Dear design office,

We advise wine growers, and we want a small battery-driven wheeled robot that drives itself along vine rows and records canopy and fruit. It has no arm. Today two people walk the rows with hand-held cameras, and one block takes a day.

The robot must be no more than 950 mm wide, 1.3 m long and 1.6 m high, and weigh no more than 150 kg empty, so that it goes up a trailer ramp. Some headlands are tight: it has to turn round inside a 1.6 m circle. The ground is stony and slopes up to 10 degrees. Please keep 90 mm clear under the body. It should drive at 1 m/s or more, run for three hours on a charge and carry 40 kg of instruments on top. Our other field gear runs on 24 V, and so should this. It works in dust and rain, so the body needs IP54.

It must photograph the rows on both sides at about 0.9 m and 1.4 m above the ground. It also carries our spectral camera: 100 x 135 x 58 mm, 850 g, with two M5 holes 32 mm apart in its base and a 160 g C-mount lens. We need to aim this at either row, from 40 degrees down to 25 degrees up, without stones shaking the picture.

People work in the same rows. If the robot touches a post or a person it must stop without doing harm, and then be able to back away. Anyone nearby must be able to stop it from either end, and the operator from a distance.

We expect to order about twenty a year. A small sheet-metal and machining shop will build them; at that number it cannot pay for casting dies or injection moulds. This is a middle-priced product: growers' groups will share one, so it has to be sound but not lavish.

Kind regards,
The field team

The designer's answer:

**1. What the rows ask of the drive**

Adding up the groups gives 129 kg, so I size for 129 + 40 = 169 kg, or 1,658 N.

- Climbing 10 degrees: 288 N of slope plus 163 N of rolling drag (a tenth of the weight) is 451 N. On 210 mm wheels that is 47 N m a side.
- One wheel on a stone: half the weight, 829 N, with 497 N sideways at a friction of 0.6.
- A blow against a post: 169 kg at 0.3 m/s carries 7.6 J, at 1.25 m/s 132 J.

**2. Turning inside 1.6 m: skid, don't steer**

Four steered wheels would spare the soil. But a 420 x 165 mm tyre turned 30 degrees spans 420 sin 30 + 165 cos 30 = 353 mm. At the 950 mm limit that leaves 244 mm between the wheels, so neither a 270 mm battery pack nor a 304 mm gearmotor could lie across the body. So the wheels stay straight and the robot skids round on the spot. Its corners sweep a circle of at most 1.44 m.

Skidding sets the torque. With a 560 mm wheelbase, the side drag is 0.6 x 1,658 N x 280 mm = 279 N m. Thrusts 658 mm apart must overcome it: 423 N, or 89 N m a side. Rolling drag adds 17, so a turn with full load takes about 106 N m a side. A short wheelbase and a wide track keep this low.

**3. Two motors in a 412 mm tub**

A motor for each wheel would avoid belts between the axles. But a gearmotor with brake and encoder is 304 mm long. Two end to end need 608 mm before any mount or pulley, and at the 950 mm limit only 620 mm lie between the tyres. I use one a side, lying across the tub: the right one at the front, the left one at the rear.

- Each 750 W motor gives 2.4 N m. A 25:1 planetary gearbox and a 2:1 toothed belt give 2.4 x 50 x 0.8 = 96 N m, and 148 N m at the driver's current limit. A turn on the spot with full load lies between the two, so it may last only seconds.
- A second belt links the two axles of a side at 1:1, with an eccentric roller for tension.
- Wheels at 57 rpm give 1.25 m/s.
- A 2 N m spring brake holds 100 N m at the wheels; the slope asks 30.

The motor sits 148 mm above its axle, which leaves the floor beneath it for the motor driver, contactor and battery controller. Its plate stands on four 94 mm posts. At peak the belt pulls 148 / 0.0713 = 2.1 kN, about 3.1 kN with the slack strand. A 4 mm stay from the plate to the end wall takes most of this off the side plate, so that the shafts stay parallel.

**4. Axles that come out as cartridges**

Each 25 mm axle runs in two 6205 bearings, 58 mm apart, in a turned housing bolted to the side plate. The wheel load puts 3.4 kN on the outer bearing (199 N m / 58 mm), against a static rating of 7.8 kN.

On a driven axle the inner bearing is the tight one, because both pulleys overhang it. At peak torque the belts load it with about 7.8 kN, just its static rating; at rated torque with 5 kN. An inward push on a wheel that stands on a stone can add 1 kN. That makes 8.8 kN, above the rating, so this stays open: the driven axles need a larger inner bearing, with a housing to suit, and its life is to be tested.

**5. A dry tub from flat sheet**

Two 6 mm side plates, a 3 mm folded floor and two folded end walls are welded in 5052 aluminium. The side plates are identical, one turned half round, and so are the fenders. The floor lies at 105 mm and its drain plugs at 101 mm. The deck closes the tub on foam squeezed from 3 to 2 mm by fixed spacers, so overtightening cannot crush it.

The shell is vacuum-formed ASA over four tools: fender, nose, tail and bumper skin.

**6. Touching a post or a person**

Each bumper slides back 50 mm on plastic bushes against two springs. A switch at each corner trips after 4 mm, and cellular buffers are met after 33.5 mm. The side plates are the last stop, with about 5 mm left between beam and tyre, so there is no room for more travel. The controller therefore keeps to 0.3 m/s in reverse and when the nose scanner sees something within a metre.

**7. Cameras at 0.9 and 1.4 m, and a steady head**

A 5 mm sensor plate stands on seven posts, all within 30 mm of the deck's supporting rails, so the 40 kg does not hang on the middle of a 4 mm deck. On the right the leads lie up to 187 mm from the middle, so a plate cut off at 190 mm would leave no edge to bolt to. Its sides therefore run out to 208 mm, with four M6 threads each for further instruments, on feet up to 20 mm wide. Notches keep the deck screws below within reach. Two slotted-profile masts carry side cameras at 928 and 1,420 mm.

The spectral camera rides on a column with pan and tilt drives, on four rows of wire-rope loops that soak up shocks in every direction.

- Tilt: about 0.7 N m at 45 degrees down, against 4 N m. The worm holds without power.
- Pan: 2 kg less than 50 mm off its axis on a 10 degree slope needs 0.2 N m, against 4 N m.
- Pan turns 150 degrees each way, so a slack loop of cable does instead of a slip ring.

**8. Energy, stopping and leads**

Three 24 V, 20 Ah packs hold 1,440 Wh. Three hours at 450 W take 1,350 Wh. The packs lie low and charge in place.

Stop buttons on the tail and at the front of the deck, and the radio's stop contacts, feed a two-channel safety relay. It cuts motor torque, the contactor, the brakes' supply and the head. The radio receiver comes with a paired hand transmitter, which has a latching stop button; the contacts also open when the link is lost. The bumper switches go to the motion controller, so that the robot can back away.

The three heavy leads that pass the packs run low, in ducts beside them; signal leads run above. Clips on the belt guards and under the deck hold loose leads away from the belts. The sensor deck unplugs at three couplers.

**9. Making twenty a year**

- Tub, deck, brackets, trays, guards: laser-cut aluminium, folded where needed. Bends are straight and open.
- Axles, housings, hubs, posts, column: turned, so features share one centre line.
- Rim halves: spun in 3 mm sheet and welded in pairs.
- Shell: vacuum formed with draft, then routed.
- Rails, beams, masts: sawn stock.
- Camera yoke: drawn as 13 mm flat bar bent to a 20 mm inside radius, at which 6061-T6 cracks; it must be milled from the solid instead. Camera cradle: milled.
- Grilles: sintered nylon.
- Bought: gearmotors, belts, pulleys, bearings, tyres, batteries, actuators, scanners, electronics.

**10. Order of assembly and service**

1. Weld and coat the tub; fit drains, buffers, switches, corner cameras and nose scanner.
2. Bolt in four axle cartridges. Fit the link pulleys and belts, then the tension rollers.
3. Fit the floor electronics and gearmotors, hang the drive belts, and slide the flangeless drive pulleys into them.
4. Fit belt guards, fans, batteries, lid and electronics tray.
5. Hang the bumpers; fit nose, control panel, tail, fenders and wheels.
6. Close the deck, then add sensor plate, isolator and head.

For service, 14 screws free the deck. Changing a battery also means lifting out the electronics tray. I accept that, as charging needs no access.

**11. Check against the brief**

- Width 950 mm: met, 823 mm over the tyres; the edges still to come at the sides must stay within the rest.
- Length 1.3 m: met, 1,176 mm over the bumpers.
- Height 1.6 m: met, 1,441 mm at the mast tips.
- Turning circle 1.6 m: met in size, 1.44 m, or at most 1.51 m with edges out to the full 950 mm. With full load the turn takes 106 N m against 96 rated and 148 peak; the motors' heating in repeated turns is to be tested.
- Mass 150 kg: to be weighed. Adding up gives 129 kg, which leaves 21 kg for the larger packs, the edges and the new scanning; their weight also adds to the torque of a turn.
- Clearance 90 mm: met, 101 mm under the drains, less a few millimetres of tyre squash.
- Speed 1 m/s: met, 1.25 m/s.
- Slope 10 degrees: met, 47 N m against 96 N m. Turning on the spot there needs more than the rated torque, so only briefly: 106 + 30 = 136 N m of the 148 at peak, and about 153, a miss, if the robot grows to 150 kg. The drive needs more reduction, for which the speed has some room; then to be tested.
- Payload 40 kg: drive sized for it; plate and deck to be tested. Eight M6 threads along the plate's sides hold further instruments, which must stay clear of the head's swing and the cameras' view.
- Three hours: missed with cold or aged packs, or on long climbs, as the nominal capacity leaves only 6% spare at 450 W; with new packs to be tested. The three packs need more capacity; how much has to be worked out for cold, age and climbs, and it will cost weight and perhaps room in the tray.
- 24 V: met; charging needs a 36 V supply.
- IP54: to be tested. The spectral camera and its lens stand uncovered; unless the field team can say that they are sealed, they need a closed housing with a window, as a hood would not keep out dust.
- Camera heights: met, 928 and 1,420 mm.
- Camera aim: met, 45 degrees down to 30 up, towards both rows.
- Steady picture: to be tested.
- Stop on touch: designed for 0.3 m/s, where I expect a stop within 25 mm; to be tested. Missed at full speed if the scanner has not seen the obstacle, and missed at the sides, where the tyres stand some 20 mm outside the bumpers and nothing senses a touch. The front needs safety-rated outdoor scanning that also sees low obstacles and allows more than 0.3 m/s only while the way is clear; its field has to be worked out for people who step out of the vines, and may cost speed in narrow rows. Pressure-sensitive edges must guard the tyres and the bumpers' ends, which swing sideways in a turn, with 63 mm a side free for them inside 950 mm; how far they give sets the turning speed.
- Backing away after a touch: the controller is to allow it, but only once someone has pressed the start button on the tail; to be tested. Whether the robot must free itself unaided is still to be asked.
- Stops: met at both ends. From a distance the operator stops it with the hand transmitter, whose range between leafy rows is to be tested.
- No casting dies or injection moulds: met for the shop's own parts.
- Middle price: not costed.

**12. Not yet fit to share a row with people**

The model that follows has neither the new scanning, nor the edges at the sides, nor the larger packs. The first two hold up release, as does the untested range of the radio stop: until they are fitted and all three are tested, the robot must not run where people work. The packs hold up only the promise of three hours. The larger inner bearings and the added reduction must also be in before release.

design.py (build123d, millimetres) builds the pieces and their assembly, and ends with product, the parts list, where each made piece names the folder of its shop programs. Its other words: bodies: what moves as one, the first standing still; joins: how the copies of a body hold; joints: a tree, each at 0 in the pose drawn; stops: copies that meet at the end of a range; couples: gears, screws, belts and cables; rolls: how it runs on the floor; springs: their two ends; cables: drawn only; order: each copy with the way it comes from, and how far; show: about six seconds of the product at work; along: threaded on before the wire is fixed; bends: pressed aside as the other moves; carries: the load of its use; yearly: how many are made in a year; spec: the ratings, loads, sizes and flows of such a product; drives: what moves each axis; tools: tool points with their payload. Part 1 of 4:

FILE: design.py
"""Vineyard scouting robot: a four-wheel skid-steer base with a sensor deck.

X points forward, Y left, Z up. The right drive, fender and side plate, turned half round about Z, are the left ones; likewise the two bumpers.
"""

import functools
import math
from collections import namedtuple

from build123d import *


# ---------------------------------------------------------------- axes
WHEELBASE = 560
AXLE_Z = 210
HEAD_X = 15  # the pan axis
TILT_Z = 885

# ---------------------------------------------------------------- tub
HALF = 212  # to the outer face of a side plate
SIDE_T = 6
INNER = HALF - SIDE_T
SHEET = 3
THIN = 2
FLOOR_Z = 105
FLOOR_X = 380  # where the belly starts to rise
END_X = 445  # the tub's ends stand back from the side plates' horns, and leave room for the bumpers
HORN_Z, HORN_R, HORN_CHAMFER = 156, 34, 30
EYE_AT, EYE_D = (466, 174), 12.5  # for a towing or lashing shackle
SHELF_Z = 335
WALL_X = 385
DECK_Z, DECK_T = 485, 4
TUB_TOP = DECK_Z - DECK_T
BELLY = [(FLOOR_X, FLOOR_Z), (END_X, FLOOR_Z + END_X - FLOOR_X)]
DRAINS = [(s * 364, s * 186, FLOOR_Z) for s in (-1, 1)]
RAIL = 15  # square bar under the deck's rim
GASKET_T, GASKET_GAP = 3, 2  # foam, squeezed by a third
WALL_TOP, DECK_SPACER_D = TUB_TOP - GASKET_GAP, 8
RAIL_Z = WALL_TOP - RAIL / 2
RAIL_Y, RAIL_X = INNER - RAIL / 2, WALL_X - SHEET - RAIL / 2
SIDE_RAIL_SCREWS = (-362, -199, -60, 60, 199, 362)
END_RAIL_SCREWS = (-120, 120)
DECK_SCREW_X, DECK_SCREW_Y = range(-372, 373, 186), (-90, 90)
DECK_SCREWS = [(x, s * RAIL_Y) for s in (-1, 1) for x in DECK_SCREW_X] + [(s * RAIL_X, y) for s in (-1, 1) for y in DECK_SCREW_Y]
GRILLE_AT, GRILLE_W, GRILLE_H, GRILLE_T = (0, 431), 104, 92, 7
GRILLE_OPEN, GRILLE_PITCH, GRILLE_SLATS = 78, 8, 9
GRILLE_SCREWS = [(x, y) for x in (-46, 46) for y in (-39, 39)]
FILTER_T, GRILLE_GASKET_T, GRILLE_GAP = 3, 1.5, 1
FILTER_POCKET, GRILLE_BOSS = (GRILLE_OPEN + 2, GRILLE_OPEN), 7.5
FAN_AT, FAN, FAN_T, FAN_BORE = (GRILLE_AT[0], 428), 60, 25, 57
FAN_SCREWS = [(x, y) for x in (-25, 25) for y in (-25, 25)]
SOCKET_AT, SOCKET_RISE = (-95, 451), 26
BONDED_T = 1  # bonded seals under the screws that stay free to turn

# ---------------------------------------------------------------- shell
SHELL = 3
ARCH_R, SKIRT_R, VALLEY_R = 270, 229, 106
FENDER_W, FENDER_EDGE, FENDER_ROOT, FENDER_LEAN = 186, 26, 7, 8
VALLEY_Z = math.sqrt((ARCH_R + VALLEY_R) ** 2 - (WHEELBASE / 2) ** 2)  # the valley's centre above the axles
VALLEY_LOW = VALLEY_Z - VALLEY_R - (ARCH_R - SKIRT_R)
FENDER_SCREWS = [(s * x, z) for s in (-1, 1) for x, z in ((132, 352), (270, 420), (360, 412))]
FENDER_SLOT_AT, FENDER_SLOT = (42, 83), (26, 6)
FENDER_RELIEF_D = 20  # the inner wall clears the heads of the upper motor post screws, and a socket on them
COVER_BACK, COVER_TOP_X, COVER_TIP, COVER_R = WALL_X + 2.5, 410, 522, 750
COVER_HALF, COVER_EDGE, COVER_GAP = 210, 9, 0.6
DRAFT = 3  # on the formed pieces' upright walls, half of it on the nose's cup
NOTCH_Y, NOTCH_Z = 163, 444
COVER_SCREW = (416, 184)
CUP_X, CUP_R, CUP_BLEND, CUP_HOLE = 455, 54, 14, 88
CAMERA_CUT, CAMERA_CUT_R = (405, 167.5, 432), 6.5  # the ledges are open under the corner cameras, so that the nose lifts past them
RECESS_HALF, RECESS_DEEP, RECESS_BLEND = 122, 12, 11  # the tail's recess for the control panel
PANEL_W, PANEL_H, PANEL_WINDOW, WINDOW_R = 284, 128, (196, 98), 8
FENDER_SCREW_HOLE, COVER_SCREW_HOLE, PANEL_SCREW_HOLE = 7, 6.5, 6  # wide, for the plastic's growth
PANEL_GASKET_W, PANEL_SPACER_D, SEALING_WASHER = 232, 10, (5.2, 16, 1.5)
PANEL_BACK = -SHELL - GASKET_GAP - THIN  # the panel stands on the tub, and the tail lies on its gasket
TAIL_GASKET_T, TAIL_GASKET_W = 4, (2, 8.5)  # its width outside and inside the tail's outline
PANEL_SCREWS = [(u, v) for u in (-107, 107) for v in (-54, 54)]
PANEL_HOLES = {"stop": (22.3, [(70, 22)]), "isolator": (22.3, [(0, 8)]), "start": (16.2, [(-40, -24)]), "socket": (20.2, [(-76, -24), (76, -24)]), "release": (20.2, [(-70, 22)])}
STAND_Y, STAND_W, STAND_FACE, STAND_HOLES = 131, 22, (-52, 62), (-34, 44)  # the panel's two brackets
STAND_SCREWS = [(s * STAND_Y, v) for s in (-1, 1) for v in STAND_HOLES]
BRACKET_W, BRACKET_L = 26, 42

# ---------------------------------------------------------------- bumpers
BUMPER_X, BUMPER_HALF, BUMPER_EDGE = 588, 392, 26
BROW_R, CHIN_R = 66, 86
BEAM_Z, BEAM_H, BEAM_D, BEAM_L, BEAM_WALL = 249, 25, 40, 700, 3
BUMPER_FLAT = (236, 262)
BROW_X, CHIN_X = BUMPER_X - BROW_R + 5, BUMPER_X - CHIN_R + 5  # the skin's rear edges
WING_Z, WING_R, WING_NOTCH_R, CHIN_HALF = 228, 272, 9, 220
ARM_T, ARM_GAP, ARM_BACK, ARM_RIM, TONGUE_H = 5, 2.5, 492, 9, 34  # the gap lets one arm go back alone when a corner is struck
# A switch trips after 4 and the buffers are met after 33.5; from its creeping speed of 0.3 m/s the robot stands within 25.
BUMPER_TRAVEL = 50  # as far as the tyres allow
GUIDE_Z, GUIDE_X, GUIDE_D = 292, (270, 470), 8  # shoulder screws, on whose bushes the arms slide
SWITCH_X, SWITCH_L, SWITCH_TRIP, SWITCH_WINDOW = 372, 45, 4, (BUMPER_TRAVEL + 12, 18)
TAPE_T = 1.5  # the skin grows more than the beam
BEAM_BACK = BUMPER_X - SHELL - TAPE_T - BEAM_D
HORN_X = BEAM_BACK - BUMPER_TRAVEL  # the beam's last stop is the edge of the side plates
BUFFER_Y, BUFFER_D, BUFFER_L, BUFFER_STUD, BUFFER_BAR_T = 165, 50, 50, 12, 15
BUFFER_X = END_X + BUFFER_BAR_T
SPRING_Y, SPRING_D, SPRING_WIRE, SPRING_COILS, SPRING_FREE = 110, 25, 1.6, 9, 112
SEAT_T, PIN_D, PIN_L = 3, 21, 9
SPRING_L = BEAM_BACK - BUFFER_X - 2 * SEAT_T

# ---------------------------------------------------------------- axle cartridge: z runs outward from the side plate's face
BEARING_D, BEARING_OD, BEARING_W = 25, 52, 15  # 6205-2RS
INNER_BEARING, OUTER_BEARING = -4, 54
CLIP_Z, CLIP_T, CLIP_GROOVE, CLIP_SLOT = OUTER_BEARING + BEARING_W, 2, 55, 2.15  # DIN 472 52 x 2
CLIPS = (OUTER_BEARING - CLIP_T, CLIP_Z)
CLIP_SLOTS = (OUTER_BEARING - CLIP_T - 0.03, CLIP_Z + CLIP_T + 0.03 - CLIP_SLOT)
SEAL_D, SEAL_W = 35, 7
HOUSING_L, HOUSING_D, SPIGOT_D, FLANGE_D, FLANGE_T, HOUSING_PCD = 82, 68, 70, 122, 14, 95
RING_D, RING_CORD = 110, 2  # O-ring in the flange's face, outside its screws
PULLEY_W, BELT_W, BELT_PITCH = 38, 30, 8
LINK_Z = -18 - PULLEY_W
DRIVE_Z = LINK_Z - PULLEY_W
LINK_TEETH, DRIVE_TEETH, MOTOR_TEETH = 56, 56, 28
LINK_BELT, DRIVE_BELT = 200, 80  # teeth: 8M-1600 and 8M-640
BELT_BACK, BELT_LAND, BELT_TOOTH = 1.55, 0.69, 3.2
KEY_W, KEY_H, KEY_L, KEY_SEAT = 8, 7, 28, 4  # DIN 6885 A
SEAT_D, JOURNAL_D, SPACER_D = 24.98, 25.01, 32  # g6 under hubs, k6 under bearings
WASHER_D, WASHER_T = 36, 5
IDLER_D, IDLER_PUSH, IDLER_THROW = 100, 93.6, 6  # the throw sets the belt by 4 each way; without the roller it has 32 of slack, and a flange takes 23
IDLER_FLATS = 30

# ---------------------------------------------------------------- wheels
TYRE_R, TYRE_W, TREAD_BLOCKS = AXLE_Z, 165, 44
WHEEL_Z = 117  # the plane in which the rim's halves meet
RIM_T, RIM_PILOT, WELL_R = 3, 110, 91  # the well is as deep as the flange is high, so that the tyre goes on
RIM = [(RIM_PILOT / 2, RIM_T), (WELL_R, RIM_T), (WELL_R + 2, 28), (110.4, 42), (111.4, 66), (133, 76)]  # 9 inch bead seat, 227.8
RIM_BEND, VALVE_Z, VALVE_D = 6, 16, 8.8
WHEEL_PCD, WHEEL_CLOCK = 144, 55
HUB_Z, HUB_BOSS, HUB_D, HUB_T = 85, 56, 166, 12
HUB_END = WHEEL_Z + RIM_T + 0.5
CAP_D, CAP_T, CAP_PCD, CAP_CLOCK = 121, 5, 92, 25

# ---------------------------------------------------------------- gearmotors
MOTOR_RISE = 147.7  # centre distance of the 8M-640 belt
MOTOR_POST_D, MOTOR_PLATE_T = 22, 8
MOTOR_PLATE_Z = DRIVE_Z - 6
MOTOR_FACE = MOTOR_PLATE_Z - MOTOR_PLATE_T
MOTOR_POSTS = [(x, y) for x in (-68, 68) for y in (-34, 28)]
MOTOR_SLOT = 6
STAY_T, STAY_SEAM = 4, (340, 420)  # the heights between which a stay is welded to its end wall
STAY_GAP = 0.3  # set by the welding jig: room for the coats, and for the motor plate to slide until it is screwed tight
GEARBOX_D, GEARBOX_L, GEARBOX_PILOT, GEARBOX_PCD, GEARBOX_SHAFT = 90, 98, 80, 100, 22
MOTOR_D, MOTOR_L, BRAKE_D, BRAKE_L, ENCODER_D, ENCODER_L = 90, 150, 76, 34, 52, 22
GEAR_RATIO, ROTOR_D, ROTOR_L, ROTOR_SHAFT, BRAKE_DISC, CODE_DISC = 25, 46, 95, 12, 58, 36
GUARD_L, GUARD_Z, GUARD_W, GUARD_DROP, GUARD_LIP = 360, 298, 56, 56, 28
GUARD_SCREWS = [(x, GUARD_Z + 18) for x in (-140, 140)]

# ---------------------------------------------------------------- batteries and electronics
PACK, PACK_RIB, PACK_GRIP, PACK_HANDLE = (124, 270, 112), 3, (100, 76, 34), (16, 8)  # the ribs keep an air gap between the packs
PACK_PITCH = PACK[0] + 2 * PACK_RIB + 0.4
TRAY_X, TRAY_Y, TRAY_LIP, TRAY_TAB, TRAY_FLANGE = 196, 135.5, 20, 70, 26  # inner faces of the battery tray
PAD_T, PAD_GAP, PAD_W, PAD_Y = 8, 5, 20, 50
CLAMP_L, CLAMP_T = 2 * (TRAY_X + TRAY_FLANGE), 12
LID_Z = FLOOR_Z + SHEET + THIN + PACK[2] + PAD_GAP
LID_SCREWS = [(s * (TRAY_X + 14), y) for s in (-1, 1) for y in (-PAD_Y, PAD_Y)]
MOUNT_D = MOUNT_H = 15
MOUNTS = [(x, y) for x in (-150, 150) for y in (-132, 132)]
SHELF_W, SHELF_D, SHELF_T, LID_WINDOW = 384, 282, 3, (340, 60)
DUCT, DUCT_Y = (340, 16, 25), TRAY_Y + 11
SADDLE, SADDLE_OPEN, SADDLE_WALL, SADDLE_L = (25, 25, 2), (20, 7), 1.5, 5  # a cable clip's foot, and its loop
SADDLE_LIFT = SADDLE[2] + SADDLE_OPEN[1] / 2
GUARD_SADDLES = {"encoder rear": (-110, -172), "encoder front": (30, -172), "fan": (-40, 172)}
DECK_SADDLES = {"couplers": (-190, 70), "antenna": (-190, -70), "stop": (190, 70)}
ELECTRONICS_Z = LID_Z + THIN + MOUNT_H + SHELF_T
FOOT, FOOT_T = 12, 3  # the screw flange at each end of a cased unit
SOCKET_W, SOCKET_H, SIDE_SOCKET_Z = 13, 6, 17
Unit = namedtuple("Unit", "size place rows fins screws left right", defaults=(0, 1, (), ()))  # sockets: rows on the lid, and on its left and right side
FLOOR_TOP = FLOOR_Z + SHEET
UNITS = {
    "Computer": Unit((168, 116, 50), (-92, -65, ELECTRONICS_Z), [("supply", "satellite", "inertial", "head", "left camera", "right camera", "switch", "controller")], 9, 2),
    "Motion controller": Unit(
        (130, 66, 30), (105, -90, ELECTRONICS_Z),
        [("board", "relay", "left service", "radio", "bumper 2", "driver"), ("computer", "battery", "bumper 3", "bumper 4", "right service", "bumper 1")],
    ),
    "Network switch": Unit((110, 40, 28), (80, -30, ELECTRONICS_Z), [("computer", "board", "panel", "deck", "scanner")]),
    "Safety relay": Unit((90, 56, 45), (10, 26, ELECTRONICS_Z), [("board", "start", "radio", "stop 2"), ("stop 1", "controller", "driver")]),
    "Pan-tilt controller": Unit((70, 56, 28), (130, 26, ELECTRONICS_Z), [("computer", "board", "deck")], 4),
    "Converter 12 V": Unit((60, 56, 28), (-8, 92, ELECTRONICS_Z), [("board", "computer")], 4),
    "Satellite receiver": Unit((44, 28, 18), (72, 76, ELECTRONICS_Z), [("computer", "antenna")]),
    "Radio receiver": Unit((64, 28, 20), (80, 110, ELECTRONICS_Z), [("antenna", "relay", "controller")]),
    "Inertial unit": Unit((40, 40, 22), (158, 85, ELECTRONICS_Z), [("computer",)]),
    "Motor driver": Unit((116, 140, 32), (298, 0, FLOOR_TOP), [("right encoder", "left encoder", "relay", "controller")], 10, 2, ("plus", "right motor"), ("left motor", "minus")),
    "Contactor": Unit((70, 56, 62), (-300, 42, FLOOR_TOP), [("coil", "tap"), ("in",)], left=("out",)),
    "Battery controller": Unit((116, 100, 36), (-298, -45, FLOOR_TOP), [("plus", "charge", "return", "left fan", "controller"), ("right fan", "pack 3", "pack 2", "pack 1")], 0, 2, right=("minus",)),
}  # fmt: skip
BOARD, BOARD_AT, BOARD_STAND = (130, 100, 1.6), (-122, 62), 10
BOARD_HOLES = [(x, y) for x in (-60, 60) for y in (-45, 45)] + [(0, 0)]
PLUG_H, PLUG_PITCH = 8, 21
BOARD_ROWS = {38: ("supply", "sensors", "switch", "12 V", "controller"), -38: ("head", "relay", "contactor", "left brake", "right brake")}
BOARD_PLUGS = {name: (PLUG_PITCH * (k - 2), y) for y, row in BOARD_ROWS.items() for k, name in enumerate(row)}

# ---------------------------------------------------------------- sensor deck
POST_D, POST_H = 24, 31
PLATE_T = 5
PLATE_Z = DECK_Z + POST_H + PLATE_T
PLATE = [(365, 52), (282, 52), (121, 208), (22, 208), (14, 190), (-14, 190), (-22, 208), (-140, 208), (-165, 190), (-195, 190), (-358, 120)]  # notched over the deck screws
INSTRUMENT_TAPS = [(x, s * 198) for s in (-1, 1) for x in (-130, -40, 40, 100)]  # for further instruments, outside the leads
POSTS = [(348, 0)] + [(x, s * y) for x, y in ((122, 170), (-175, 170), (-338, 55)) for s in (-1, 1)]
MAST_X, MAST_Y, MAST_L, CROSSBAR_Z = -340, 105, 920, 918
PROFILE, SLOT, SLOT_LIP, SLOT_W, SLOT_DEEP = 20, 5, 1.8, 11.5, 6.3  # 20 x 20 profile, slot 5
GUSSET, GUSSET_T, GUSSET_HOLE = 28, 3, 18
CAMERA, CAMERA_Z, CAMERA_LUG = 36, (928, 1420), 25
TIE_Z = (838, 1350)
ANTENNA_AT, ANTENNA_POST, ANTENNA_POST_D, ANTENNA_H = (-331, -172), 41, 14, 60
ANTENNA_D, ANTENNA_DOME, ANTENNA_SCREWS = 68, 44, [(0, -22), (0, 22)]
ANTENNA_LEAD, ANTENNA_LEADS = 3, [(0, 2), (0, -2)]
BOX, BOX_X, BOX_LID, BOX_WALL = (124, 180, 84), -252, 18, 3
BOX_SCREWS = [(x, y) for x in (-40, 40) for y in (-62, 62)]
PLATE_WINDOW, PLATE_HOLE = (60, 110), 130  # they lighten the plate under the junction box and the isolator
DECK_SOCKETS = {"network": (-346, 172), "sensors": (-316, 172), "head": (-286, 172)}  # the sensor deck unplugs here
DECK_STOP, STOP_HOLE = (316, 160), PANEL_HOLES["stop"][0]  # the second stop button, across the robot from the panel's
RECORDER, RECORDER_AT = (135, 74, 53), (206, -67)
RECORDER_SCREWS = [(x, y) for x in (-52, 52) for y in (-22, 22)]
SCANNER_R, SCANNER_BACK, SCANNER_BODY, SCANNER_L, SCANNER_HEAD = 45, 50, 100, 156, 86
SCANNER_BACK_TAPS = [(y, z) for y in (-30, 30) for z in (18, 68)]
SCANNER_SIDE_TAPS = [(-36, 18), (-36, 84)]
NOSE_SCANNER_Z = 376
UPPER_SCANNER, UPPER_TILT = (343, 604), 20
CHEEK_BACK, CHEEK_FRONT, CHEEK_FOOT, CHEEK_SCREWS = 290, 356, 30, (303, 343)
CORNER_CAMERA_Y, CORNER_CAMERA_Z = 185, 452

# ---------------------------------------------------------------- wire-rope isolator and sensor head
ISOLATOR_TURN, FLAP_ANGLE = 45, 38
ROPE_D, ROPE_R, ROPE_AT, ROPES, ROPE_PITCH = 5, 57, (152, 683), 7, 19
ROPE_LEG, BAR_W, BAR_T, BAR_L = 28, 16, 9, 134
BAR_SCREWS = (-2.5 * ROPE_PITCH, 2.5 * ROPE_PITCH)
ROPE_HOLE, ROPE_MOUTH, CRIMP = 5.5, 6.5, (7, 0.6)  # as drilled and countersunk; the width and depth of the dent that closes each hole
BASE_Z, BASE_FLAP, TOP_Z, TOP_FLAP = 568, 150, 704, 136  # the trays' upper faces, and the widths of their flaps
BASE_POSTS = [(x, y) for x in (-84, 84) for y in (-84, 84)]
COLUMN_D, COLUMN_H, COLUMN_FOOT, COLUMN_BORE, COLUMN_PCD = 50, 58, 76, 42, 63
PAN_L, PAN_OUT, PAN_PCD, PAN_PILOT = 54, 6, 28, 16
YOKE_Z = TOP_Z + COLUMN_H + PAN_L + PAN_OUT
YOKE_W, YOKE_T, YOKE_Y, YOKE_BEND, YOKE_END, YOKE_PILOT = 36, 13, -80, 20, 22, 8
TILT_D, TILT_L, TILT_OUT, TILT_PCD, TILT_SHAFT_PCD = 44, 34, 4, 32, 20
CRADLE_Y = YOKE_Y + TILT_L + TILT_OUT
CRADLE_W, CRADLE_L, CRADLE_T, CRADLE_STEP, CRADLE_DROP = 42, 70, 8, 17, 16
HEAD, HEAD_Z = (100, 135, 58), 930
HEAD_SCREWS = [(0, -16), (0, 16)]
LEAD_PLUG_AT, LEAD_PLUG_D, LEAD_PLUG_L = (-84, -60), 20, 82  # the head's leads plug in on the isolator's base
LENS_AT, LENS_THREAD, LENS_THREAD_L = ((HEAD[0] - 1) / 2, 0, HEAD[2] / 2 - 3), 25.4, 4  # C-mount, 1-32 UN

# ---------------------------------------------------------------- threads
PITCH = {3: 0.5, 4: 0.7, 5: 0.8, 6: 1, 8: 1.25, 10: 1, 12: 1, 16: 1.5, 18: 1, 20: 1.5, 22: 1.5, LENS_THREAD: 0.794}
CLEAR = {3: 3.4, 4: 4.5, 5: 5.5, 6: 6.6, 8: 9}
UP = (Align.CENTER, Align.CENTER, Align.MIN)
DOWN = (Align.CENTER, Align.CENTER, Align.MAX)
X, Y, Z = Vector(1, 0, 0), Vector(0, 1, 0), Vector(0, 0, 1)
Tap = namedtuple("Tap", "d at way depth blind")


def taps(d, points, way, depth, blind=False):
    return [Tap(d, Vector(p), way, depth, blind) for p in points]


def polar(r, angle):
    return (r * math.cos(math.radians(angle)), r * math.sin(math.radians(angle)))


def circle(pcd, count, start=45, z=0):
    return [(*polar(pcd / 2, start + 360 * k / count), z) for k in range(count)]


def moved(points, by, z=0):
    return [(p[0] + by[0], p[1] + by[1], z) for p in points]


def both_ways(half):
    """An outline's half at +x, with its mirror image before it."""
    return [(-x, y) for x, y in half[::-1]] + half


def unit_holes(unit):
    across = [0] if unit.screws == 1 else [-unit.size[1] / 3, unit.size[1] / 3]
    return [(s * (unit.size[0] + FOOT) / 2, y) for s in (-1, 1) for y in across]


def unit_screws(z):
    """Where the cased units that stand at height z are screwed down."""
    return [p for unit in UNITS.values() if unit.place[2] == z for p in moved(unit_holes(unit), unit.place, z)]


AXLES = [(WHEELBASE / 2, AXLE_Z), (-WHEELBASE / 2, AXLE_Z)]  # on a side plate: the driven axle, then the idle one
MOTOR_AT = (WHEELBASE / 2, AXLE_Z + MOTOR_RISE)
FENDER_RELIEFS = [(-x, 0, z - AXLE_Z) for x, z, _ in moved(MOTOR_POSTS, MOTOR_AT) if z > SHELF_Z]  # a fender's x runs against its side plate's
LINK_R, DRIVE_R, MOTOR_R = (n * BELT_PITCH / math.tau for n in (LINK_TEETH, DRIVE_TEETH, MOTOR_TEETH))
IDLER_AT = (0, AXLE_Z - LINK_R - BELT_BACK - IDLER_D / 2 + IDLER_PUSH)
RECORDER_PLACE = Pos(*RECORDER_AT, 0) * Rot(0, 0, ISOLATOR_TURN)
ISOLATOR = Pos(HEAD_X, 0, 0) * Rot(0, 0, ISOLATOR_TURN)
FLOOR_STUDS = moved(unit_screws(FLOOR_TOP), (0, 0), FLOOR_Z)  # pressed in flush, so that the floor stays tight
STUD_D, STUD_L, CLINCH_HOLE = 4, 12, 6.4  # for clinch studs M4 and clinch nuts M5
CHEEK_Y = SCANNER_R + SHEET - CHEEK_FOOT + 10

TAPS = {
    "Side plate": taps(5, moved(FENDER_SCREWS + GUARD_SCREWS, (0, 0)), -Z, SIDE_T)
    + taps(4, moved(GRILLE_SCREWS, GRILLE_AT) + moved(FAN_SCREWS, FAN_AT), -Z, SIDE_T)
    + taps(6, [(s * x, GUIDE_Z, 0) for s in (-1, 1) for x in GUIDE_X], -Z, SIDE_T)
    + taps(12, [(s * SWITCH_X, GUIDE_Z, 0) for s in (-1, 1)], -Z, SIDE_T)
    + taps(16, [SOCKET_AT], -Z, SIDE_T),
    "Floor pan": taps(10, DRAINS, Z, SHEET),
    "Side rail": taps(5, [(x, 0, RAIL / 2) for x in DECK_SCREW_X], -Z, 9.5, True) + taps(5, [(x, -RAIL / 2, 0) for x in SIDE_RAIL_SCREWS], Y, RAIL),
    "End rail": taps(5, [(x, 0, RAIL / 2) for x in DECK_SCREW_Y], -Z, 9.5, True) + taps(5, [(x, -RAIL / 2, 0) for x in END_RAIL_SCREWS], Y, RAIL),
    "Deck": taps(16, moved([*DECK_SOCKETS.values(), ANTENNA_AT], (0, 0), DECK_T), -Z, DECK_T),
    "Buffer bar": taps(8, [(BUFFER_BAR_T, s * BUFFER_Y, 0) for s in (-1, 1)], -X, BUFFER_BAR_T) + taps(5, [(BUFFER_BAR_T, s * SPRING_Y, 0) for s in (-1, 1)], -X, BUFFER_BAR_T),
    "Bumper beam": taps(5, [(-BEAM_D / 2, s * SPRING_Y, 0) for s in (-1, 1)], X, BEAM_WALL),
    "Bearing housing": taps(8, circle(HOUSING_PCD, 4, z=FLANGE_T), -Z, FLANGE_T),
    "Drive axle": taps(8, [(0, 0, DRIVE_Z + 1)], Z, 18, True) + taps(8, [(0, 0, HUB_END - 1)], -Z, 18, True),
    "Idle axle": taps(8, [(0, 0, LINK_Z + 1)], Z, 18, True) + taps(8, [(0, 0, HUB_END - 1)], -Z, 18, True),
    "Hub": taps(8, circle(WHEEL_PCD, 4, WHEEL_CLOCK, WHEEL_Z - RIM_T), -Z, HUB_T) + taps(6, circle(CAP_PCD, 3, CAP_CLOCK - 90, HUB_END), -Z, HUB_END - WHEEL_Z + RIM_T + HUB_T),
    "Motor post": taps(8, [(0, 0, 0)], Z, 18, True) + taps(8, [(0, 0, -SIDE_T - MOTOR_PLATE_Z)], -Z, 18, True),
    "Electronics tray": taps(4, moved(unit_screws(ELECTRONICS_Z), (0, 0), SHELF_T), -Z, SHELF_T) + taps(3, moved(BOARD_HOLES, BOARD_AT, SHELF_T), -Z, SHELF_T),
    "Deck post": taps(6, [(0, 0, 0)], Z, 14, True) + taps(6, [(0, 0, POST_H)], -Z, 13, True),
    "Isolator post": taps(6, [(0, 0, 0)], Z, 14, True) + taps(6, [(0, 0, BASE_Z - SHEET - PLATE_Z)], -Z, 14, True),
    "Antenna post": taps(6, [(0, 0, 0)], Z, 14, True) + taps(6, [(0, 0, ANTENNA_H)], -Z, 14, True),
    "Sensor plate": taps(4, [(MAST_X + PROFILE / 2 + GUSSET_HOLE, s * MAST_Y, PLATE_T) for s in (-1, 1)], -Z, PLATE_T)
    + taps(5, [(x, s * CHEEK_Y, PLATE_T) for s in (-1, 1) for x in CHEEK_SCREWS], -Z, PLATE_T)
    + taps(6, moved(INSTRUMENT_TAPS, (0, 0), PLATE_T), -Z, PLATE_T),
    "Mast": taps(5, [(0, 0, 0)], Z, 15),
    "Rope bar": taps(4, [(0, y, 0) for y in BAR_SCREWS], Z, BAR_T),
    "Column": taps(4, circle(COLUMN_PCD, 4, z=6), -Z, 6),
}


# ================================================================ features that many pieces share
def drill(d, points, way, depth):
    with Locations(*[Plane(Vector(p), z_dir=way) for p in points]):
        Cylinder(d / 2, depth, align=UP, mode=Mode.SUBTRACT)


def tap(holes):
    """Tapped holes at their major diameter; a blind one is drilled three pitches deeper."""
    for hole in holes:
        drill(hole.d, [hole.at], hole.way, hole.depth)
        if hole.blind:
            drill(hole.d - PITCH[hole.d], [hole.at], hole.way, hole.depth + 3 * PITCH[hole.d])


def near(shapes, point):
    return shapes.sort_by_distance(Vector(point))[0]


def strip(points, t, r):
    """The section of a bent sheet: its metal lies t to the left of the line, and r is the inside radius."""
    line = [Vector(p) for p in points]
    ways = [(b - a).normalized() for a, b in zip(line, line[1:])]
    lefts = [Z.cross(way) for way in ways]
    far = [p + (a + b) * (t / (1 + a.dot(b))) for p, a, b in zip(line, lefts[:1] + lefts, lefts + lefts[-1:])]
    with BuildSketch() as section:
        Polygon(*line, *far[::-1], align=None)
        for k in range(1, len(line) - 1):
            inside, outside = (far[k], line[k]) if ways[k - 1].cross(ways[k]).Z * t > 0 else (line[k], far[k])
            fillet(near(section.vertices(), inside), r)
            fillet(near(section.vertices(), outside), r + abs(t))
    return section.sketch


def revolved(outline):
    with BuildPart() as body:
        with BuildSketch(Plane.XZ):
            Polygon(*outline, align=None)
        revolve(axis=Axis.Z)
    return body.part


def sleeve(bore, d, z0, z1, c=0.5):
    """The outline of a turned ring or post, with its edges broken by c."""
    inside = [(bore / 2 + c, z1), (bore / 2, z1 - c), (bore / 2, z0 + c), (bore / 2 + c, z0)] if bore else [(0, z1), (0, z0)]
    return [(d / 2 - c, z0), (d / 2, z0 + c), (d / 2, z1 - c), (d / 2 - c, z1), *inside]


def creases(part):
    """The edges of a solid at which two faces meet at an angle."""
    found = ShapeList()
    for edge in part.edges():
        normals = [face.normal_at(edge @ 0.5) for face in part.faces() if edge in face.edges()]
        if len(normals) == 2 and normals[0].get_angle(normals[1]) > 3:
            found.append(edge)
    return found


# ================================================================ shell: vacuum formed in ASA and trimmed on the router
def fender_body(inset, floor):
    """The solid under a fender, from the height floor up. The origin lies between the axles on the side plate; y runs outward."""
    top, out, depth = ARCH_R - inset, FENDER_W - inset, 200
    slant = math.degrees(math.atan2(VALLEY_Z, WHEELBASE / 2))
    with BuildSketch() as section:
        Polygon((top, inset), (top, out), (top - depth, out + depth * math.tan(math.radians(FENDER_LEAN))), (top - depth, inset), align=None)
        fillet(near(section.vertices(), (top, out)), FENDER_EDGE - inset)
        fillet(near(section.vertices(), (top, inset)), FENDER_ROOT - inset)
    seam = (Pos(WHEELBASE / 2, 0, 0) * Rot(0, 180 + slant, 0) * section.sketch).faces()
    with BuildPart() as body:
        revolve(seam, Axis((WHEELBASE / 2, 0, 0), Y), 180 - slant)
        mirror(about=Plane.YZ)
        revolve(seam, Axis((0, 0, VALLEY_Z), Y), 180 - 2 * slant)
        split(bisect_by=Plane.XY.offset(floor))
    return body.part


def wheel_opening():
    with BuildSketch() as opening:
        with Locations((WHEELBASE / 2, 0), (-WHEELBASE / 2, 0)):
            Circle(SKIRT_R)
        Polygon((-WHEELBASE / 2, 0), (WHEELBASE / 2, 0), (0, VALLEY_Z), align=None)
        with Locations((0, VALLEY_Z)):
            Circle(VALLEY_Z - VALLEY_LOW, mode=Mode.SUBTRACT)
    return opening.sketch


def make_fender():
    with BuildPart() as fender:
        add(fender_body(0, VALLEY_LOW - 2))
        add(fender_body(SHELL, VALLEY_LOW - 4), mode=Mode.SUBTRACT)
        with BuildSketch(Plane.XZ.offset(-FENDER_W / 2)):
            add(wheel_opening())
        extrude(amount=-FENDER_W, mode=Mode.SUBTRACT)
        with BuildSketch(Plane.XY.offset(SHELF_Z - AXLE_Z)):  # ends and inner wall stop level with the shelf
            Rectangle(2 * BUMPER_X, 4 * FENDER_W)
            with Locations((0, FENDER_W)):
                Rectangle(WHEELBASE, FENDER_W, mode=Mode.SUBTRACT)
        extrude(amount=-AXLE_Z, mode=Mode.SUBTRACT)
        with BuildSketch():
            with Locations(FENDER_SLOT_AT):
                SlotOverall(*FENDER_SLOT, rotation=90)
        extrude(amount=VALLEY_Z, mode=Mode.SUBTRACT)
        drill(FENDER_SCREW_HOLE, [(x, 0, z - AXLE_Z) for x, z in FENDER_SCREWS], Y, SHELL)
        drill(FENDER_RELIEF_D, FENDER_RELIEFS, Y, SHELL)
    return fender.part


COVER_LOW, COVER_REAR = SHELF_Z - 30, WALL_X - 30  # the forming tools run on past the trim lines
COVER_SLOPE = math.degrees(math.atan2(DECK_Z - SHELF_Z, COVER_TIP - COVER_TOP_X))
PANEL = Plane(((COVER_TOP_X + COVER_TIP) / 2, 0, (DECK_Z + SHELF_Z) / 2), Y, Vector(polar(1, 90 - COVER_SLOPE)).rotate(Axis.X, 90)).offset(-RECESS_DEEP)


def cover_slope():
    """The curved slope of nose and tail, run on above the deck and below the shelf."""
    with BuildPart() as block:
        with BuildSketch(Plane.XZ):
            with BuildLine():
                chord = Vector(COVER_TIP - COVER_TOP_X, SHELF_Z - DECK_Z)
                middle = Vector(COVER_TOP_X, DECK_Z) + chord / 2
                centre = middle - Z.cross(chord).normalized() * math.sqrt(COVER_R**2 - chord.length**2 / 4)
                top, low = (Vector(centre.X + math.sqrt(COVER_R**2 - (z - centre.Y) ** 2), z) for z in (DECK_Z + 25, COVER_LOW))
                RadiusArc(top, low, COVER_R)
                Polyline(low, (COVER_REAR, COVER_LOW), (COVER_REAR, top.Y), top)
            make_face()
        extrude(amount=2 * HALF, both=True)
    return block.part


def cover_section():
    lean = math.tan(math.radians(DRAFT))
    return both_ways([(COVER_HALF + (SHELF_Z - COVER_LOW + 1) * lean, COVER_LOW - 1), (COVER_HALF - (NOTCH_Z - SHELF_Z) * lean, NOTCH_Z), (NOTCH_Y, NOTCH_Z), (NOTCH_Y - (DECK_Z - NOTCH_Z) * lean, DECK_Z)])


def cover_body(block):
    """The block cut off level with the deck, between drafted sides, notched at both upper corners, and rounded."""
    with BuildPart() as body:
        add(block)
        with BuildSketch(Plane.YZ):
            Polygon(*cover_section(), align=None)
        extrude(amount=2 * COVER_TIP, mode=Mode.INTERSECT)
        fillet([e for e in creases(body.part) if e.center().Z > COVER_LOW + 1 and e.center().X > COVER_REAR + 1], COVER_EDGE)
    return body.part


@functools.cache
def nose_body():
    with BuildPart() as block:
        add(cover_slope())
        with BuildSketch(Plane.XY.offset(DECK_Z + 25)):
            SlotCenterToCenter(2 * CUP_X, 2 * CUP_R)
        extrude(amount=COVER_LOW - DECK_Z - 25, taper=-DRAFT / 2)
        split(bisect_by=Plane.YZ.offset(COVER_REAR))
        fillet([e for e in creases(block.part) if abs(e.center().Y) < 2 * CUP_R and COVER_LOW + 1 < e.center().Z < DECK_Z + 24 and e.center().X > COVER_REAR + 1], CUP_BLEND)
    return cover_body(block.part)


@functools.cache
def tail_body():
    with BuildPart() as block:
        add(cover_slope())
        with BuildSketch(Plane(PANEL.origin, PANEL.x_dir, -PANEL.y_dir)):
            Polygon(*both_ways([(RECESS_HALF, 0), (RECESS_HALF + 45, 40)]), align=None)
        extrude(amount=2 * PANEL_H, both=True, mode=Mode.SUBTRACT)
        fillet([e for e in creases(block.part) if abs(e.center().Y) < HALF and COVER_LOW + 1 < e.center().Z < DECK_Z + 24 and abs(e.center().Y) > 1], RECESS_BLEND)
    return cover_body(block.part)


def under(body):
    """What lies under a formed wall: the shape of its tool."""
    return offset(body, -SHELL, mode=Mode.PRIVATE)


def cover_shell(body):
    with BuildPart() as shell:
        add(body)
        add(under(body), mode=Mode.SUBTRACT)
        split(bisect_by=Plane.XY.offset(SHELF_Z + COVER_GAP))
        split(bisect_by=Plane.YZ.offset(COVER_BACK))
        drill(COVER_SCREW_HOLE, [(COVER_SCREW[0], s * COVER_SCREW[1], NOTCH_Z + 1) for s in (-1, 1)], -Z, SHELL + 2)
    return shell.part


def make_nose():
    with BuildPart() as nose:
        add(cover_shell(nose_body()))
        drill(CUP_HOLE, [(CUP_X, 0, DECK_Z + 1)], -Z, 2 * SHELL + 2)
        with BuildSketch(Plane.XY.offset(CAMERA_CUT[2])):
            with Locations(CAMERA_CUT[:2]):
                RectangleRounded(HALF, HALF, CAMERA_CUT_R, align=(Align.MAX, Align.MIN))
            mirror(about=Plane.XZ)
        extrude(amount=DECK_Z - CAMERA_CUT[2], mode=Mode.SUBTRACT)
    return nose.part


def make_tail():
    with BuildPart() as tail:
        add(cover_shell(tail_body()))
        with BuildSketch(PANEL):
            RectangleRounded(*PANEL_WINDOW, WINDOW_R)
        extrude(amount=2 * SHELL, both=True, mode=Mode.SUBTRACT)
        drill(PANEL_SCREW_HOLE, [PANEL.from_local_coords((*p, 1)) for p in PANEL_SCREWS], -PANEL.z_dir, SHELL + 2)
    return tail.part


def make_tail_gasket():  # foam, squeezed by a third; it keeps rain off the backs of the controls, and the tail drains at its foot
    outside, inside = TAIL_GASKET_W
    with BuildSketch() as outline:
        Polygon(*cover_section(), align=None)
        fillet([v for v in outline.vertices() if v.Y > SHELF_Z], COVER_EDGE)
    with BuildPart() as gasket:
        with BuildSketch():
            offset(outline.sketch, outside)
            add(offset(outline.sketch, -inside, mode=Mode.PRIVATE), mode=Mode.SUBTRACT)
            with Locations((0, SHELF_Z + SHEET)):
                Rectangle(4 * HALF, DECK_Z - SHELF_Z - SHEET, align=(Align.CENTER, Align.MIN), mode=Mode.INTERSECT)
            with Locations(*[(s * COVER_SCREW[1], NOTCH_Z - SHELL) for s in (-1, 1)]):
                Rectangle(BRACKET_W + 1, BRACKET_L + 1, align=(Align.CENTER, Align.MAX), mode=Mode.SUBTRACT)
        extrude(amount=TAIL_GASKET_T)
    return gasket.part


def bumper_section(inset, back):
    low, high = BUMPER_FLAT
    with BuildSketch() as section:
        Polygon((back, low - CHIN_R + inset), (BUMPER_X - inset, low - CHIN_R + inset), (BUMPER_X - inset, high + BROW_R - inset), (back, high + BROW_R - inset), align=None)
        fillet(near(section.vertices(), (BUMPER_X, high + BROW_R)), BROW_R - inset)
        fillet(near(section.vertices(), (BUMPER_X, low - CHIN_R)), CHIN_R - inset)
    return section.sketch


def bumper_body(inset):
    """The D-shaped bar under the bumper's skin. Behind the brow and the chin its walls run on with draft, for the tool."""
    low, high = BUMPER_FLAT
    back, lean = CHIN_X - 20, math.tan(math.radians(DRAFT))
    top = Vector(BUMPER_X - BROW_R, high) + Vector(polar(BROW_R - inset, 90 - DRAFT))
    bottom = Vector(BUMPER_X - CHIN_R, low) + Vector(polar(CHIN_R - inset, DRAFT - 90))
    with BuildPart() as body:
        with BuildSketch(Plane.XZ):
            with BuildLine():
                Polyline(bottom, (back, bottom.Y - (bottom.X - back) * lean), (back, top.Y + (top.X - back) * lean), top)
                RadiusArc(top, (BUMPER_X - inset, high), BROW_R - inset)
                Line((BUMPER_X - inset, high), (BUMPER_X - inset, low))
                RadiusArc((BUMPER_X - inset, low), bottom, CHIN_R - inset)
            make_face()
        extrude(amount=2 * BUMPER_HALF, both=True)
        with BuildSketch():
            ends = [(x, s * (BUMPER_HALF - inset + (WHEELBASE / 2 + WING_R - x) * lean)) for x, s in ((back - 1, -1), (BUMPER_X + 1, -1), (BUMPER_X + 1, 1), (back - 1, 1))]
            Polygon(*ends, align=None)
        extrude(amount=DECK_Z, mode=Mode.INTERSECT)
        fillet([e for e in creases(body.part) if e.center().X > back + 1], BUMPER_EDGE - inset)
    return body.part


WING_END = BUMPER_HALF - BUMPER_EDGE - 10  # from here outward the skin is cut back round the tyre


def make_bumper_skin():
    with BuildPart() as skin:
        add(bumper_body(0))
        add(bumper_body(SHELL), mode=Mode.SUBTRACT)
        with BuildSketch(Plane.XZ):
            Polygon((0, 0), (CHIN_X, 0), (CHIN_X, BEAM_Z), (BROW_X, BEAM_Z), (BROW_X, DECK_Z), (0, DECK_Z), align=None)
        extrude(amount=2 * BUMPER_HALF, both=True, mode=Mode.SUBTRACT)
        with BuildSketch(Plane.YZ):  # the wings stop short, the chin runs on between the arms
            with Locations(*[(s * (CHIN_HALF + BUMPER_HALF / 2), WING_Z / 2) for s in (-1, 1)]):
                RectangleRounded(BUMPER_HALF, WING_Z, WING_NOTCH_R)
        extrude(amount=2 * BUMPER_X, mode=Mode.SUBTRACT)
        drill(2 * WING_R, [(WHEELBASE / 2, WING_END, AXLE_Z)], Y, 2 * BUMPER_EDGE)
        drill(2 * WING_R, [(WHEELBASE / 2, -WING_END, AXLE_Z)], -Y, 2 * BUMPER_EDGE)
    return skin.part


def make_bumper_arm():
    with BuildSketch() as windows:
        add(bumper_section(SHELL + ARM_RIM, ARM_BACK + ARM_RIM))
        with Locations((BUMPER_X, BEAM_Z + 50)):
            Rectangle(2 * BUMPER_X, BEAM_H + 2 * ARM_RIM + 100, mode=Mode.SUBTRACT)
        with Locations(Location((BUMPER_X - CHIN_R + 12, BUMPER_FLAT[0]), -46)):
            Rectangle(4 * CHIN_R, ARM_RIM - 1, mode=Mode.SUBTRACT)  # the spoke
        fillet([v for v in windows.vertices() if v.Y > BUMPER_FLAT[0] - CHIN_R + 20 or v.X < CHIN_X - 10], 3)
    with BuildPart() as arm:
        with BuildSketch() as outline:
            add(bumper_section(SHELL + 0.5, ARM_BACK))
            with Locations(((GUIDE_X[0] - TONGUE_H / 2 + BROW_X) / 2, GUIDE_Z)):
                RectangleRounded(BROW_X - GUIDE_X[0] + TONGUE_H / 2, TONGUE_H, 10)
            fillet([v for v in outline.vertices() if abs(v.X - ARM_BACK) < 0.1], 6)
            add(windows.sketch, mode=Mode.SUBTRACT)
            with Locations((BEAM_BACK + BEAM_D, BEAM_Z)):
                Rectangle(2 * BEAM_D, BEAM_H + 0.4, mode=Mode.SUBTRACT)
            with Locations(*[(x + BUMPER_TRAVEL / 2 + 1, GUIDE_Z) for x in GUIDE_X]):  # the slots run on past the beam's stop
                SlotOverall(BUMPER_TRAVEL + FLANGED_BUSH_OD + 2.05, FLANGED_BUSH_OD + 0.5, mode=Mode.SUBTRACT)
            with Locations((SWITCH_X + SWITCH_TRIP, GUIDE_Z)):  # the switch opens when this window comes before it
                RectangleRounded(*SWITCH_WINDOW, 3, align=(Align.MIN, Align.CENTER), mode=Mode.SUBTRACT)
        extrude(amount=ARM_T)
    return arm.part


def make_bumper_beam():
    with BuildPart() as beam:
        Box(BEAM_D, BEAM_L, BEAM_H)
        Box(BEAM_D - 2 * BEAM_WALL, BEAM_L, BEAM_H - 2 * BEAM_WALL, mode=Mode.SUBTRACT)
        tap(TAPS["Bumper beam"])
    return beam.part


def make_buffer_bar():  # it takes the buffers' push to the side plates
    with BuildPart() as bar:
        Box(BUFFER_BAR_T, 2 * INNER, BEAM_H, align=(Align.MIN, Align.CENTER, Align.CENTER))
        tap(TAPS["Buffer bar"])
    return bar.part


SPRING_GUIDE = [
    (CLEAR[5] / 2, 0), (SPRING_D / 2 + 1, 0), (SPRING_D / 2 + 1.5, 0.5), (SPRING_D / 2 + 1.5, SEAT_T),
    (PIN_D / 2, SEAT_T), (PIN_D / 2, PIN_L - 1.5), (PIN_D / 2 - 1.5, PIN_L), (CLEAR[5] / 2, PIN_L),
]  # fmt: skip


def make_spring_guide():
    with BuildPart() as guide:
        with BuildSketch(Plane.XZ):
            Polygon(*SPRING_GUIDE, align=None)
        revolve(axis=Axis.Z)
    return guide.part


def make_bumper_spring():  # a coil of 0.5 N a mm, drawn as the tube that it fills
    with BuildPart() as spring:
        Cylinder(SPRING_D / 2, SPRING_L, align=UP)
        Cylinder(SPRING_D / 2 - SPRING_WIRE, SPRING_L, align=UP, mode=Mode.SUBTRACT)
    return spring.part


def make_grille():
    with BuildPart() as grille:
        with BuildSketch(Plane.XY.offset(GRILLE_GAP)):
            RectangleRounded(GRILLE_W, GRILLE_H, 4)
        extrude(amount=GRILLE_T - GRILLE_GAP)
        chamfer(grille.edges().group_by(Axis.Z)[-1], 1)
        with Locations(*GRILLE_SCREWS):
            Cylinder(GRILLE_BOSS / 2, GRILLE_GAP, align=UP)  # they set the gasket's squeeze
        Box(*FILTER_POCKET, FILTER_T - 0.8, align=UP, mode=Mode.SUBTRACT)  # the filter's pocket
        with BuildSketch(Plane.YZ):  # louvres that shed rain
            with GridLocations(GRILLE_PITCH, 0, GRILLE_SLATS, 1):
                Polygon((-1, FILTER_T - 1), (3.6, FILTER_T - 1), (0.6, GRILLE_T), (-4, GRILLE_T), align=None)
        extrude(amount=GRILLE_OPEN / 2, both=True, mode=Mode.SUBTRACT)
        drill(CLEAR[4], GRILLE_SCREWS, Z, GRILLE_T)
    return grille.part


def make_grille_gasket():  # foam, squeezed by a third
    with BuildPart() as gasket:
        with BuildSketch():
            RectangleRounded(GRILLE_W, GRILLE_H, 4)
            Rectangle(*FILTER_POCKET, mode=Mode.SUBTRACT)
        extrude(amount=GRILLE_GASKET_T)
        drill(GRILLE_BOSS, GRILLE_SCREWS, Z, GRILLE_GASKET_T)
    return gasket.part


def make_filter():
    with BuildPart() as pad:
        Box(GRILLE_OPEN + 1, GRILLE_OPEN - 1, FILTER_T, align=UP)
    return pad.part


# ================================================================ tub: welded aluminium, powder coated white
def make_side_plate():
    with BuildPart() as plate:
        with BuildSketch() as outline:
            corners = [BELLY[0], (FLOOR_X + HORN_Z - FLOOR_Z, HORN_Z), (HORN_X, HORN_Z), (HORN_X, SHELF_Z - HORN_CHAMFER), (HORN_X - HORN_CHAMFER, SHELF_Z), (WALL_X, SHELF_Z)]
            Polygon(*both_ways(corners + [(WALL_X, WALL_TOP)]), align=None)
            for corner, r in zip(corners, (2 * SHEET, SHEET, HORN_R, SHEET, SHEET, SHEET)):
                fillet([near(outline.vertices(), p) for p in both_ways([corner])], r)
        extrude(amount=-SIDE_T)
        drill(EYE_D, both_ways([EYE_AT]), -Z, SIDE_T)
        drill(SPIGOT_D, AXLES, -Z, SIDE_T)
        drill(CLEAR[8], [p for axle in AXLES for p in moved(circle(HOUSING_PCD, 4), axle)] + [(IDLER_THROW, IDLER_AT[1])], -Z, SIDE_T)
        drill(CLEAR[8], moved(MOTOR_POSTS, MOTOR_AT), -Z, SIDE_T)
        drill(CLEAR[5], [(x, RAIL_Z) for x in SIDE_RAIL_SCREWS], -Z, SIDE_T)
        drill(FAN_BORE, [FAN_AT], -Z, SIDE_T)
        tap(TAPS["Side plate"])
    return plate.part


def make_floor_pan():
    with BuildPart() as pan:
        with BuildSketch(Plane.XZ):
            add(strip(both_ways(BELLY + [(END_X, SHELF_Z - SHEET)]), SHEET, SHEET))
        extrude(amount=INNER, both=True)
        drill(STUD_D, FLOOR_STUDS, Z, SHEET)
        tap(TAPS["Floor pan"])
    return pan.part


GROMMET_HOLE, MAIN_LEAD, POWER_LEAD, SIGNAL_LEAD, TWIN_PITCH = 22, 10, 8, 5, 8  # lugs and plugs pass the holes, and the grommets are split
FRONT_LEADS = {"scanner": (-75, 366)}  # where the leads pass the end walls
REAR_POWER = {"isolator in": (15, 374), "isolator out": (-15, 374), "charge": (-76, 356)}
REAR_SIGNAL = {"stop": (70, 388), "start": (-40, 356), "Ethernet": (76, 356)}
REAR_LEADS = REAR_POWER | REAR_SIGNAL | {"release": (-70, 388)}


def end_wall(leads):
    with BuildPart() as wall:
        with BuildSketch(Plane.XZ):
            add(strip([(COVER_TIP - SHELL, SHELF_Z), (WALL_X, SHELF_Z), (WALL_X, WALL_TOP)], SHEET, SHEET))
        extrude(amount=INNER, both=True)
        drill(CLEAR[5], [(WALL_X, y, RAIL_Z) for y in END_RAIL_SCREWS], -X, SHEET)
        drill(GROMMET_HOLE, [(WALL_X, *p) for p in leads.values()], -X, SHEET)
    return wall.part


def make_front_wall():
    with BuildPart() as wall:
        add(end_wall(FRONT_LEADS))
        drill(CLEAR[5], [(WALL_X, y, NOSE_SCANNER_Z + z) for y, z in SCANNER_BACK_TAPS], -X, SHEET)
        drill(12.2, [(WALL_X, s * CORNER_CAMERA_Y, CORNER_CAMERA_Z) for s in (-1, 1)], -X, SHEET)
    return wall.part


def make_rear_wall():
    return end_wall(REAR_LEADS)

def make_cover_bracket():
    with BuildPart() as bracket:
        with BuildSketch(Plane.XZ):
            add(strip([(BRACKET_L, 0), (0, 0), (0, -BRACKET_L)], SHEET, SHEET))
        extrude(amount=BRACKET_W / 2, both=True)
        drill(CLINCH_HOLE, [(COVER_SCREW[0] - WALL_X, 0)], -Z, SHEET)
    return bracket.part


def make_panel_bracket():  # its ends are welded to the rear wall and its shelf
    low, high = (PANEL.from_local_coords((0, v, PANEL_BACK)) for v in STAND_FACE)
    with BuildPart() as bracket:
        with BuildSketch(Plane.XZ):
            add(strip([(low.X, SHELF_Z), (low.X, low.Z), (high.X, high.Z), (WALL_X, high.Z)], SHEET, SHEET))
        extrude(amount=STAND_W / 2, both=True)
        drill(CLINCH_HOLE, [PANEL.from_local_coords((0, v, PANEL_BACK)) for v in STAND_HOLES], -PANEL.z_dir, SHEET)
    return bracket.part


RAIL_LENGTH = {"Side rail": 2 * (WALL_X - SHEET) - 1, "End rail": 2 * (INNER - RAIL) - 1}


def rail(name):
    with BuildPart() as bar:
        Box(RAIL_LENGTH[name], RAIL, RAIL)
        tap(TAPS[name])
    return bar.part


def make_side_rail():
    return rail("Side rail")


def make_end_rail():
    return rail("End rail")


def make_deck_gasket():  # it lies on the welded walls' edges as well as on the rails
    with BuildPart() as gasket:
        with BuildSketch():
            RectangleRounded(2 * WALL_X, 2 * HALF, 3)
            RectangleRounded(2 * RAIL_X - RAIL, 2 * RAIL_Y - RAIL, 3, mode=Mode.SUBTRACT)
        extrude(amount=GASKET_T)
        drill(DECK_SPACER_D, DECK_SCREWS, Z, GASKET_T)
    return gasket.part


ANTENNA_FOOT = (ANTENNA_AT[0] + ANTENNA_POST, ANTENNA_AT[1])


def make_deck():
    with BuildPart() as deck:
        with BuildSketch():
            RectangleRounded(2 * WALL_X, 2 * HALF, 3)
        extrude(amount=DECK_T)
        drill(CLEAR[5], DECK_SCREWS, Z, DECK_T)
        drill(CLEAR[6], POSTS + [ANTENNA_FOOT], Z, DECK_T)
        drill(STOP_HOLE, [DECK_STOP], Z, DECK_T)
        tap(TAPS["Deck"])
    return deck.part


def make_control_panel():
    with BuildPart() as panel:
        with BuildSketch():
            RectangleRounded(PANEL_W, PANEL_H, 6)
        extrude(amount=THIN)
        drill(CLINCH_HOLE, PANEL_SCREWS, Z, THIN)
        drill(CLEAR[6], STAND_SCREWS, Z, THIN)  # wide, to set the panel to the tail
        for d, points in PANEL_HOLES.values():
            drill(d, points, Z, THIN)
    return panel.part


def make_panel_gasket():  # foam, squeezed by a third
    with BuildPart() as gasket:
        with BuildSketch():
            RectangleRounded(PANEL_GASKET_W, PANEL_H, 6)
            RectangleRounded(*PANEL_WINDOW, WINDOW_R, mode=Mode.SUBTRACT)
        extrude(amount=GASKET_T)
        drill(PANEL_SPACER_D, PANEL_SCREWS, Z, GASKET_T)
    return gasket.part


def make_battery_tray():
    with BuildPart() as tray:
        with BuildSketch(Plane.XZ):
            top = LID_Z - FLOOR_Z - SHEET
            add(strip(both_ways([(TRAY_X + THIN, 0), (TRAY_X + THIN, top - THIN), (TRAY_X + TRAY_FLANGE, top - THIN)]), THIN, THIN))
        extrude(amount=TRAY_TAB, both=True)
        with BuildSketch(Plane.YZ):
            add(strip(both_ways([(TRAY_Y + THIN, 0), (TRAY_Y + THIN, TRAY_LIP)]), THIN, THIN))
        extrude(amount=TRAY_X - 2 * THIN, both=True)
        drill(CLINCH_HOLE, moved(LID_SCREWS, (0, 0), top), -Z, THIN)
    return tray.part


def make_battery_lid():
    with BuildPart() as lid:
        with BuildSketch() as outline:
            Rectangle(2 * (TRAY_X + TRAY_FLANGE), 2 * TRAY_TAB)
            Rectangle(2 * TRAY_X - 10, SHELF_D + 2)
            fillet(outline.vertices(), 6)
            RectangleRounded(*LID_WINDOW, 10, mode=Mode.SUBTRACT)  # it lets the air out from between the packs
        extrude(amount=THIN)
        drill(CLEAR[5], LID_SCREWS, Z, THIN)
        drill(CLEAR[4], MOUNTS, Z, THIN)
    return lid.part


def make_battery_bar():  # it presses the lid onto a pad
    with BuildPart() as bar:
        Box(CLAMP_L, PAD_W, CLAMP_T, align=UP)
        drill(CLEAR[5], [(x, 0) for x, _ in LID_SCREWS[::2]], Z, CLAMP_T)
    return bar.part


def make_battery_pad():  # foam, squeezed by a third
    with BuildPart() as pad:
        Box(2 * PACK_PITCH + PACK[0] - 6, PAD_W, PAD_T, align=UP)
    return pad.part


def make_electronics_tray():
    with BuildPart() as tray:
        with BuildSketch():
            RectangleRounded(SHELF_W, SHELF_D, 8)
        extrude(amount=SHELF_T)
        drill(CLEAR[4], MOUNTS, Z, SHELF_T)
        tap(TAPS["Electronics tray"])
    return tray.part


def make_belt_guard():  # in the side plate's coordinates
    with BuildPart() as guard:
        with BuildSketch(Plane.YZ):
            add(strip([(GUARD_Z + GUARD_LIP, -SIDE_T), (GUARD_Z, -SIDE_T), (GUARD_Z, -SIDE_T - GUARD_W + THIN), (GUARD_Z - GUARD_DROP, -SIDE_T - GUARD_W + THIN)], THIN, THIN))
        extrude(amount=GUARD_L / 2, both=True)
        drill(CLEAR[5], moved(GUARD_SCREWS, (0, 0), -SIDE_T), -Z, THIN)
    return guard.part


def make_power_board():  # fuses, the brakes' switch and the coils' clamps
    with BuildPart() as board:
        Box(*BOARD, align=UP)
        drill(3.2, BOARD_HOLES, Z, BOARD[2])
    return board.part


# ================================================================ axle cartridges and wheels
RING_GROOVE = (RING_D / 2 - 0.3, RING_D / 2 + 2.5, 0.75 * RING_CORD)  # inner and outer radius, depth
BORE, SPIGOT = (BEARING_OD - 0.02) / 2, (SPIGOT_D - 0.2) / 2  # M7 for the bearings
HOUSING = [
    (BORE + 0.5, -SIDE_T + 0.5), (SPIGOT - 0.8, -SIDE_T + 0.5), (SPIGOT, -SIDE_T + 1.3), (SPIGOT, 0),
    (FLANGE_D / 2 - 0.5, 0), (FLANGE_D / 2, 0.5), (FLANGE_D / 2, FLANGE_T - 0.5), (FLANGE_D / 2 - 0.5, FLANGE_T),
    (HOUSING_D / 2 + 2, FLANGE_T), (HOUSING_D / 2, FLANGE_T + 2), (HOUSING_D / 2, HOUSING_L - 1), (HOUSING_D / 2 - 1, HOUSING_L),
    (BORE + 0.5, HOUSING_L), (BORE, HOUSING_L - 1), (BORE, -SIDE_T + 1),
]  # fmt: skip


def make_bearing_housing():  # two circlips locate the outer bearing, the inner one has no shoulder
    with BuildPart() as housing:
        with BuildSketch(Plane.XZ):
            Polygon(*HOUSING, align=None)
            with Locations((RING_GROOVE[0], 0)):
                Rectangle(RING_GROOVE[1] - RING_GROOVE[0], RING_GROOVE[2], align=Align.MIN, mode=Mode.SUBTRACT)
            with Locations(*[(0, z) for z in CLIP_SLOTS]):
                Rectangle(CLIP_GROOVE / 2, CLIP_SLOT, align=Align.MIN, mode=Mode.SUBTRACT)
        revolve(axis=Axis.Z)
        tap(TAPS["Bearing housing"])
    return housing.part


KEY_Z = {"hub": (HUB_Z + HUB_END) / 2 - 0.5, "link": LINK_Z + PULLEY_W / 2, "drive": DRIVE_Z + PULLEY_W / 2}
AXLE_KINDS = {"Drive axle": (DRIVE_Z + 1, ("hub", "link", "drive")), "Idle axle": (LINK_Z + 1, ("hub", "link"))}
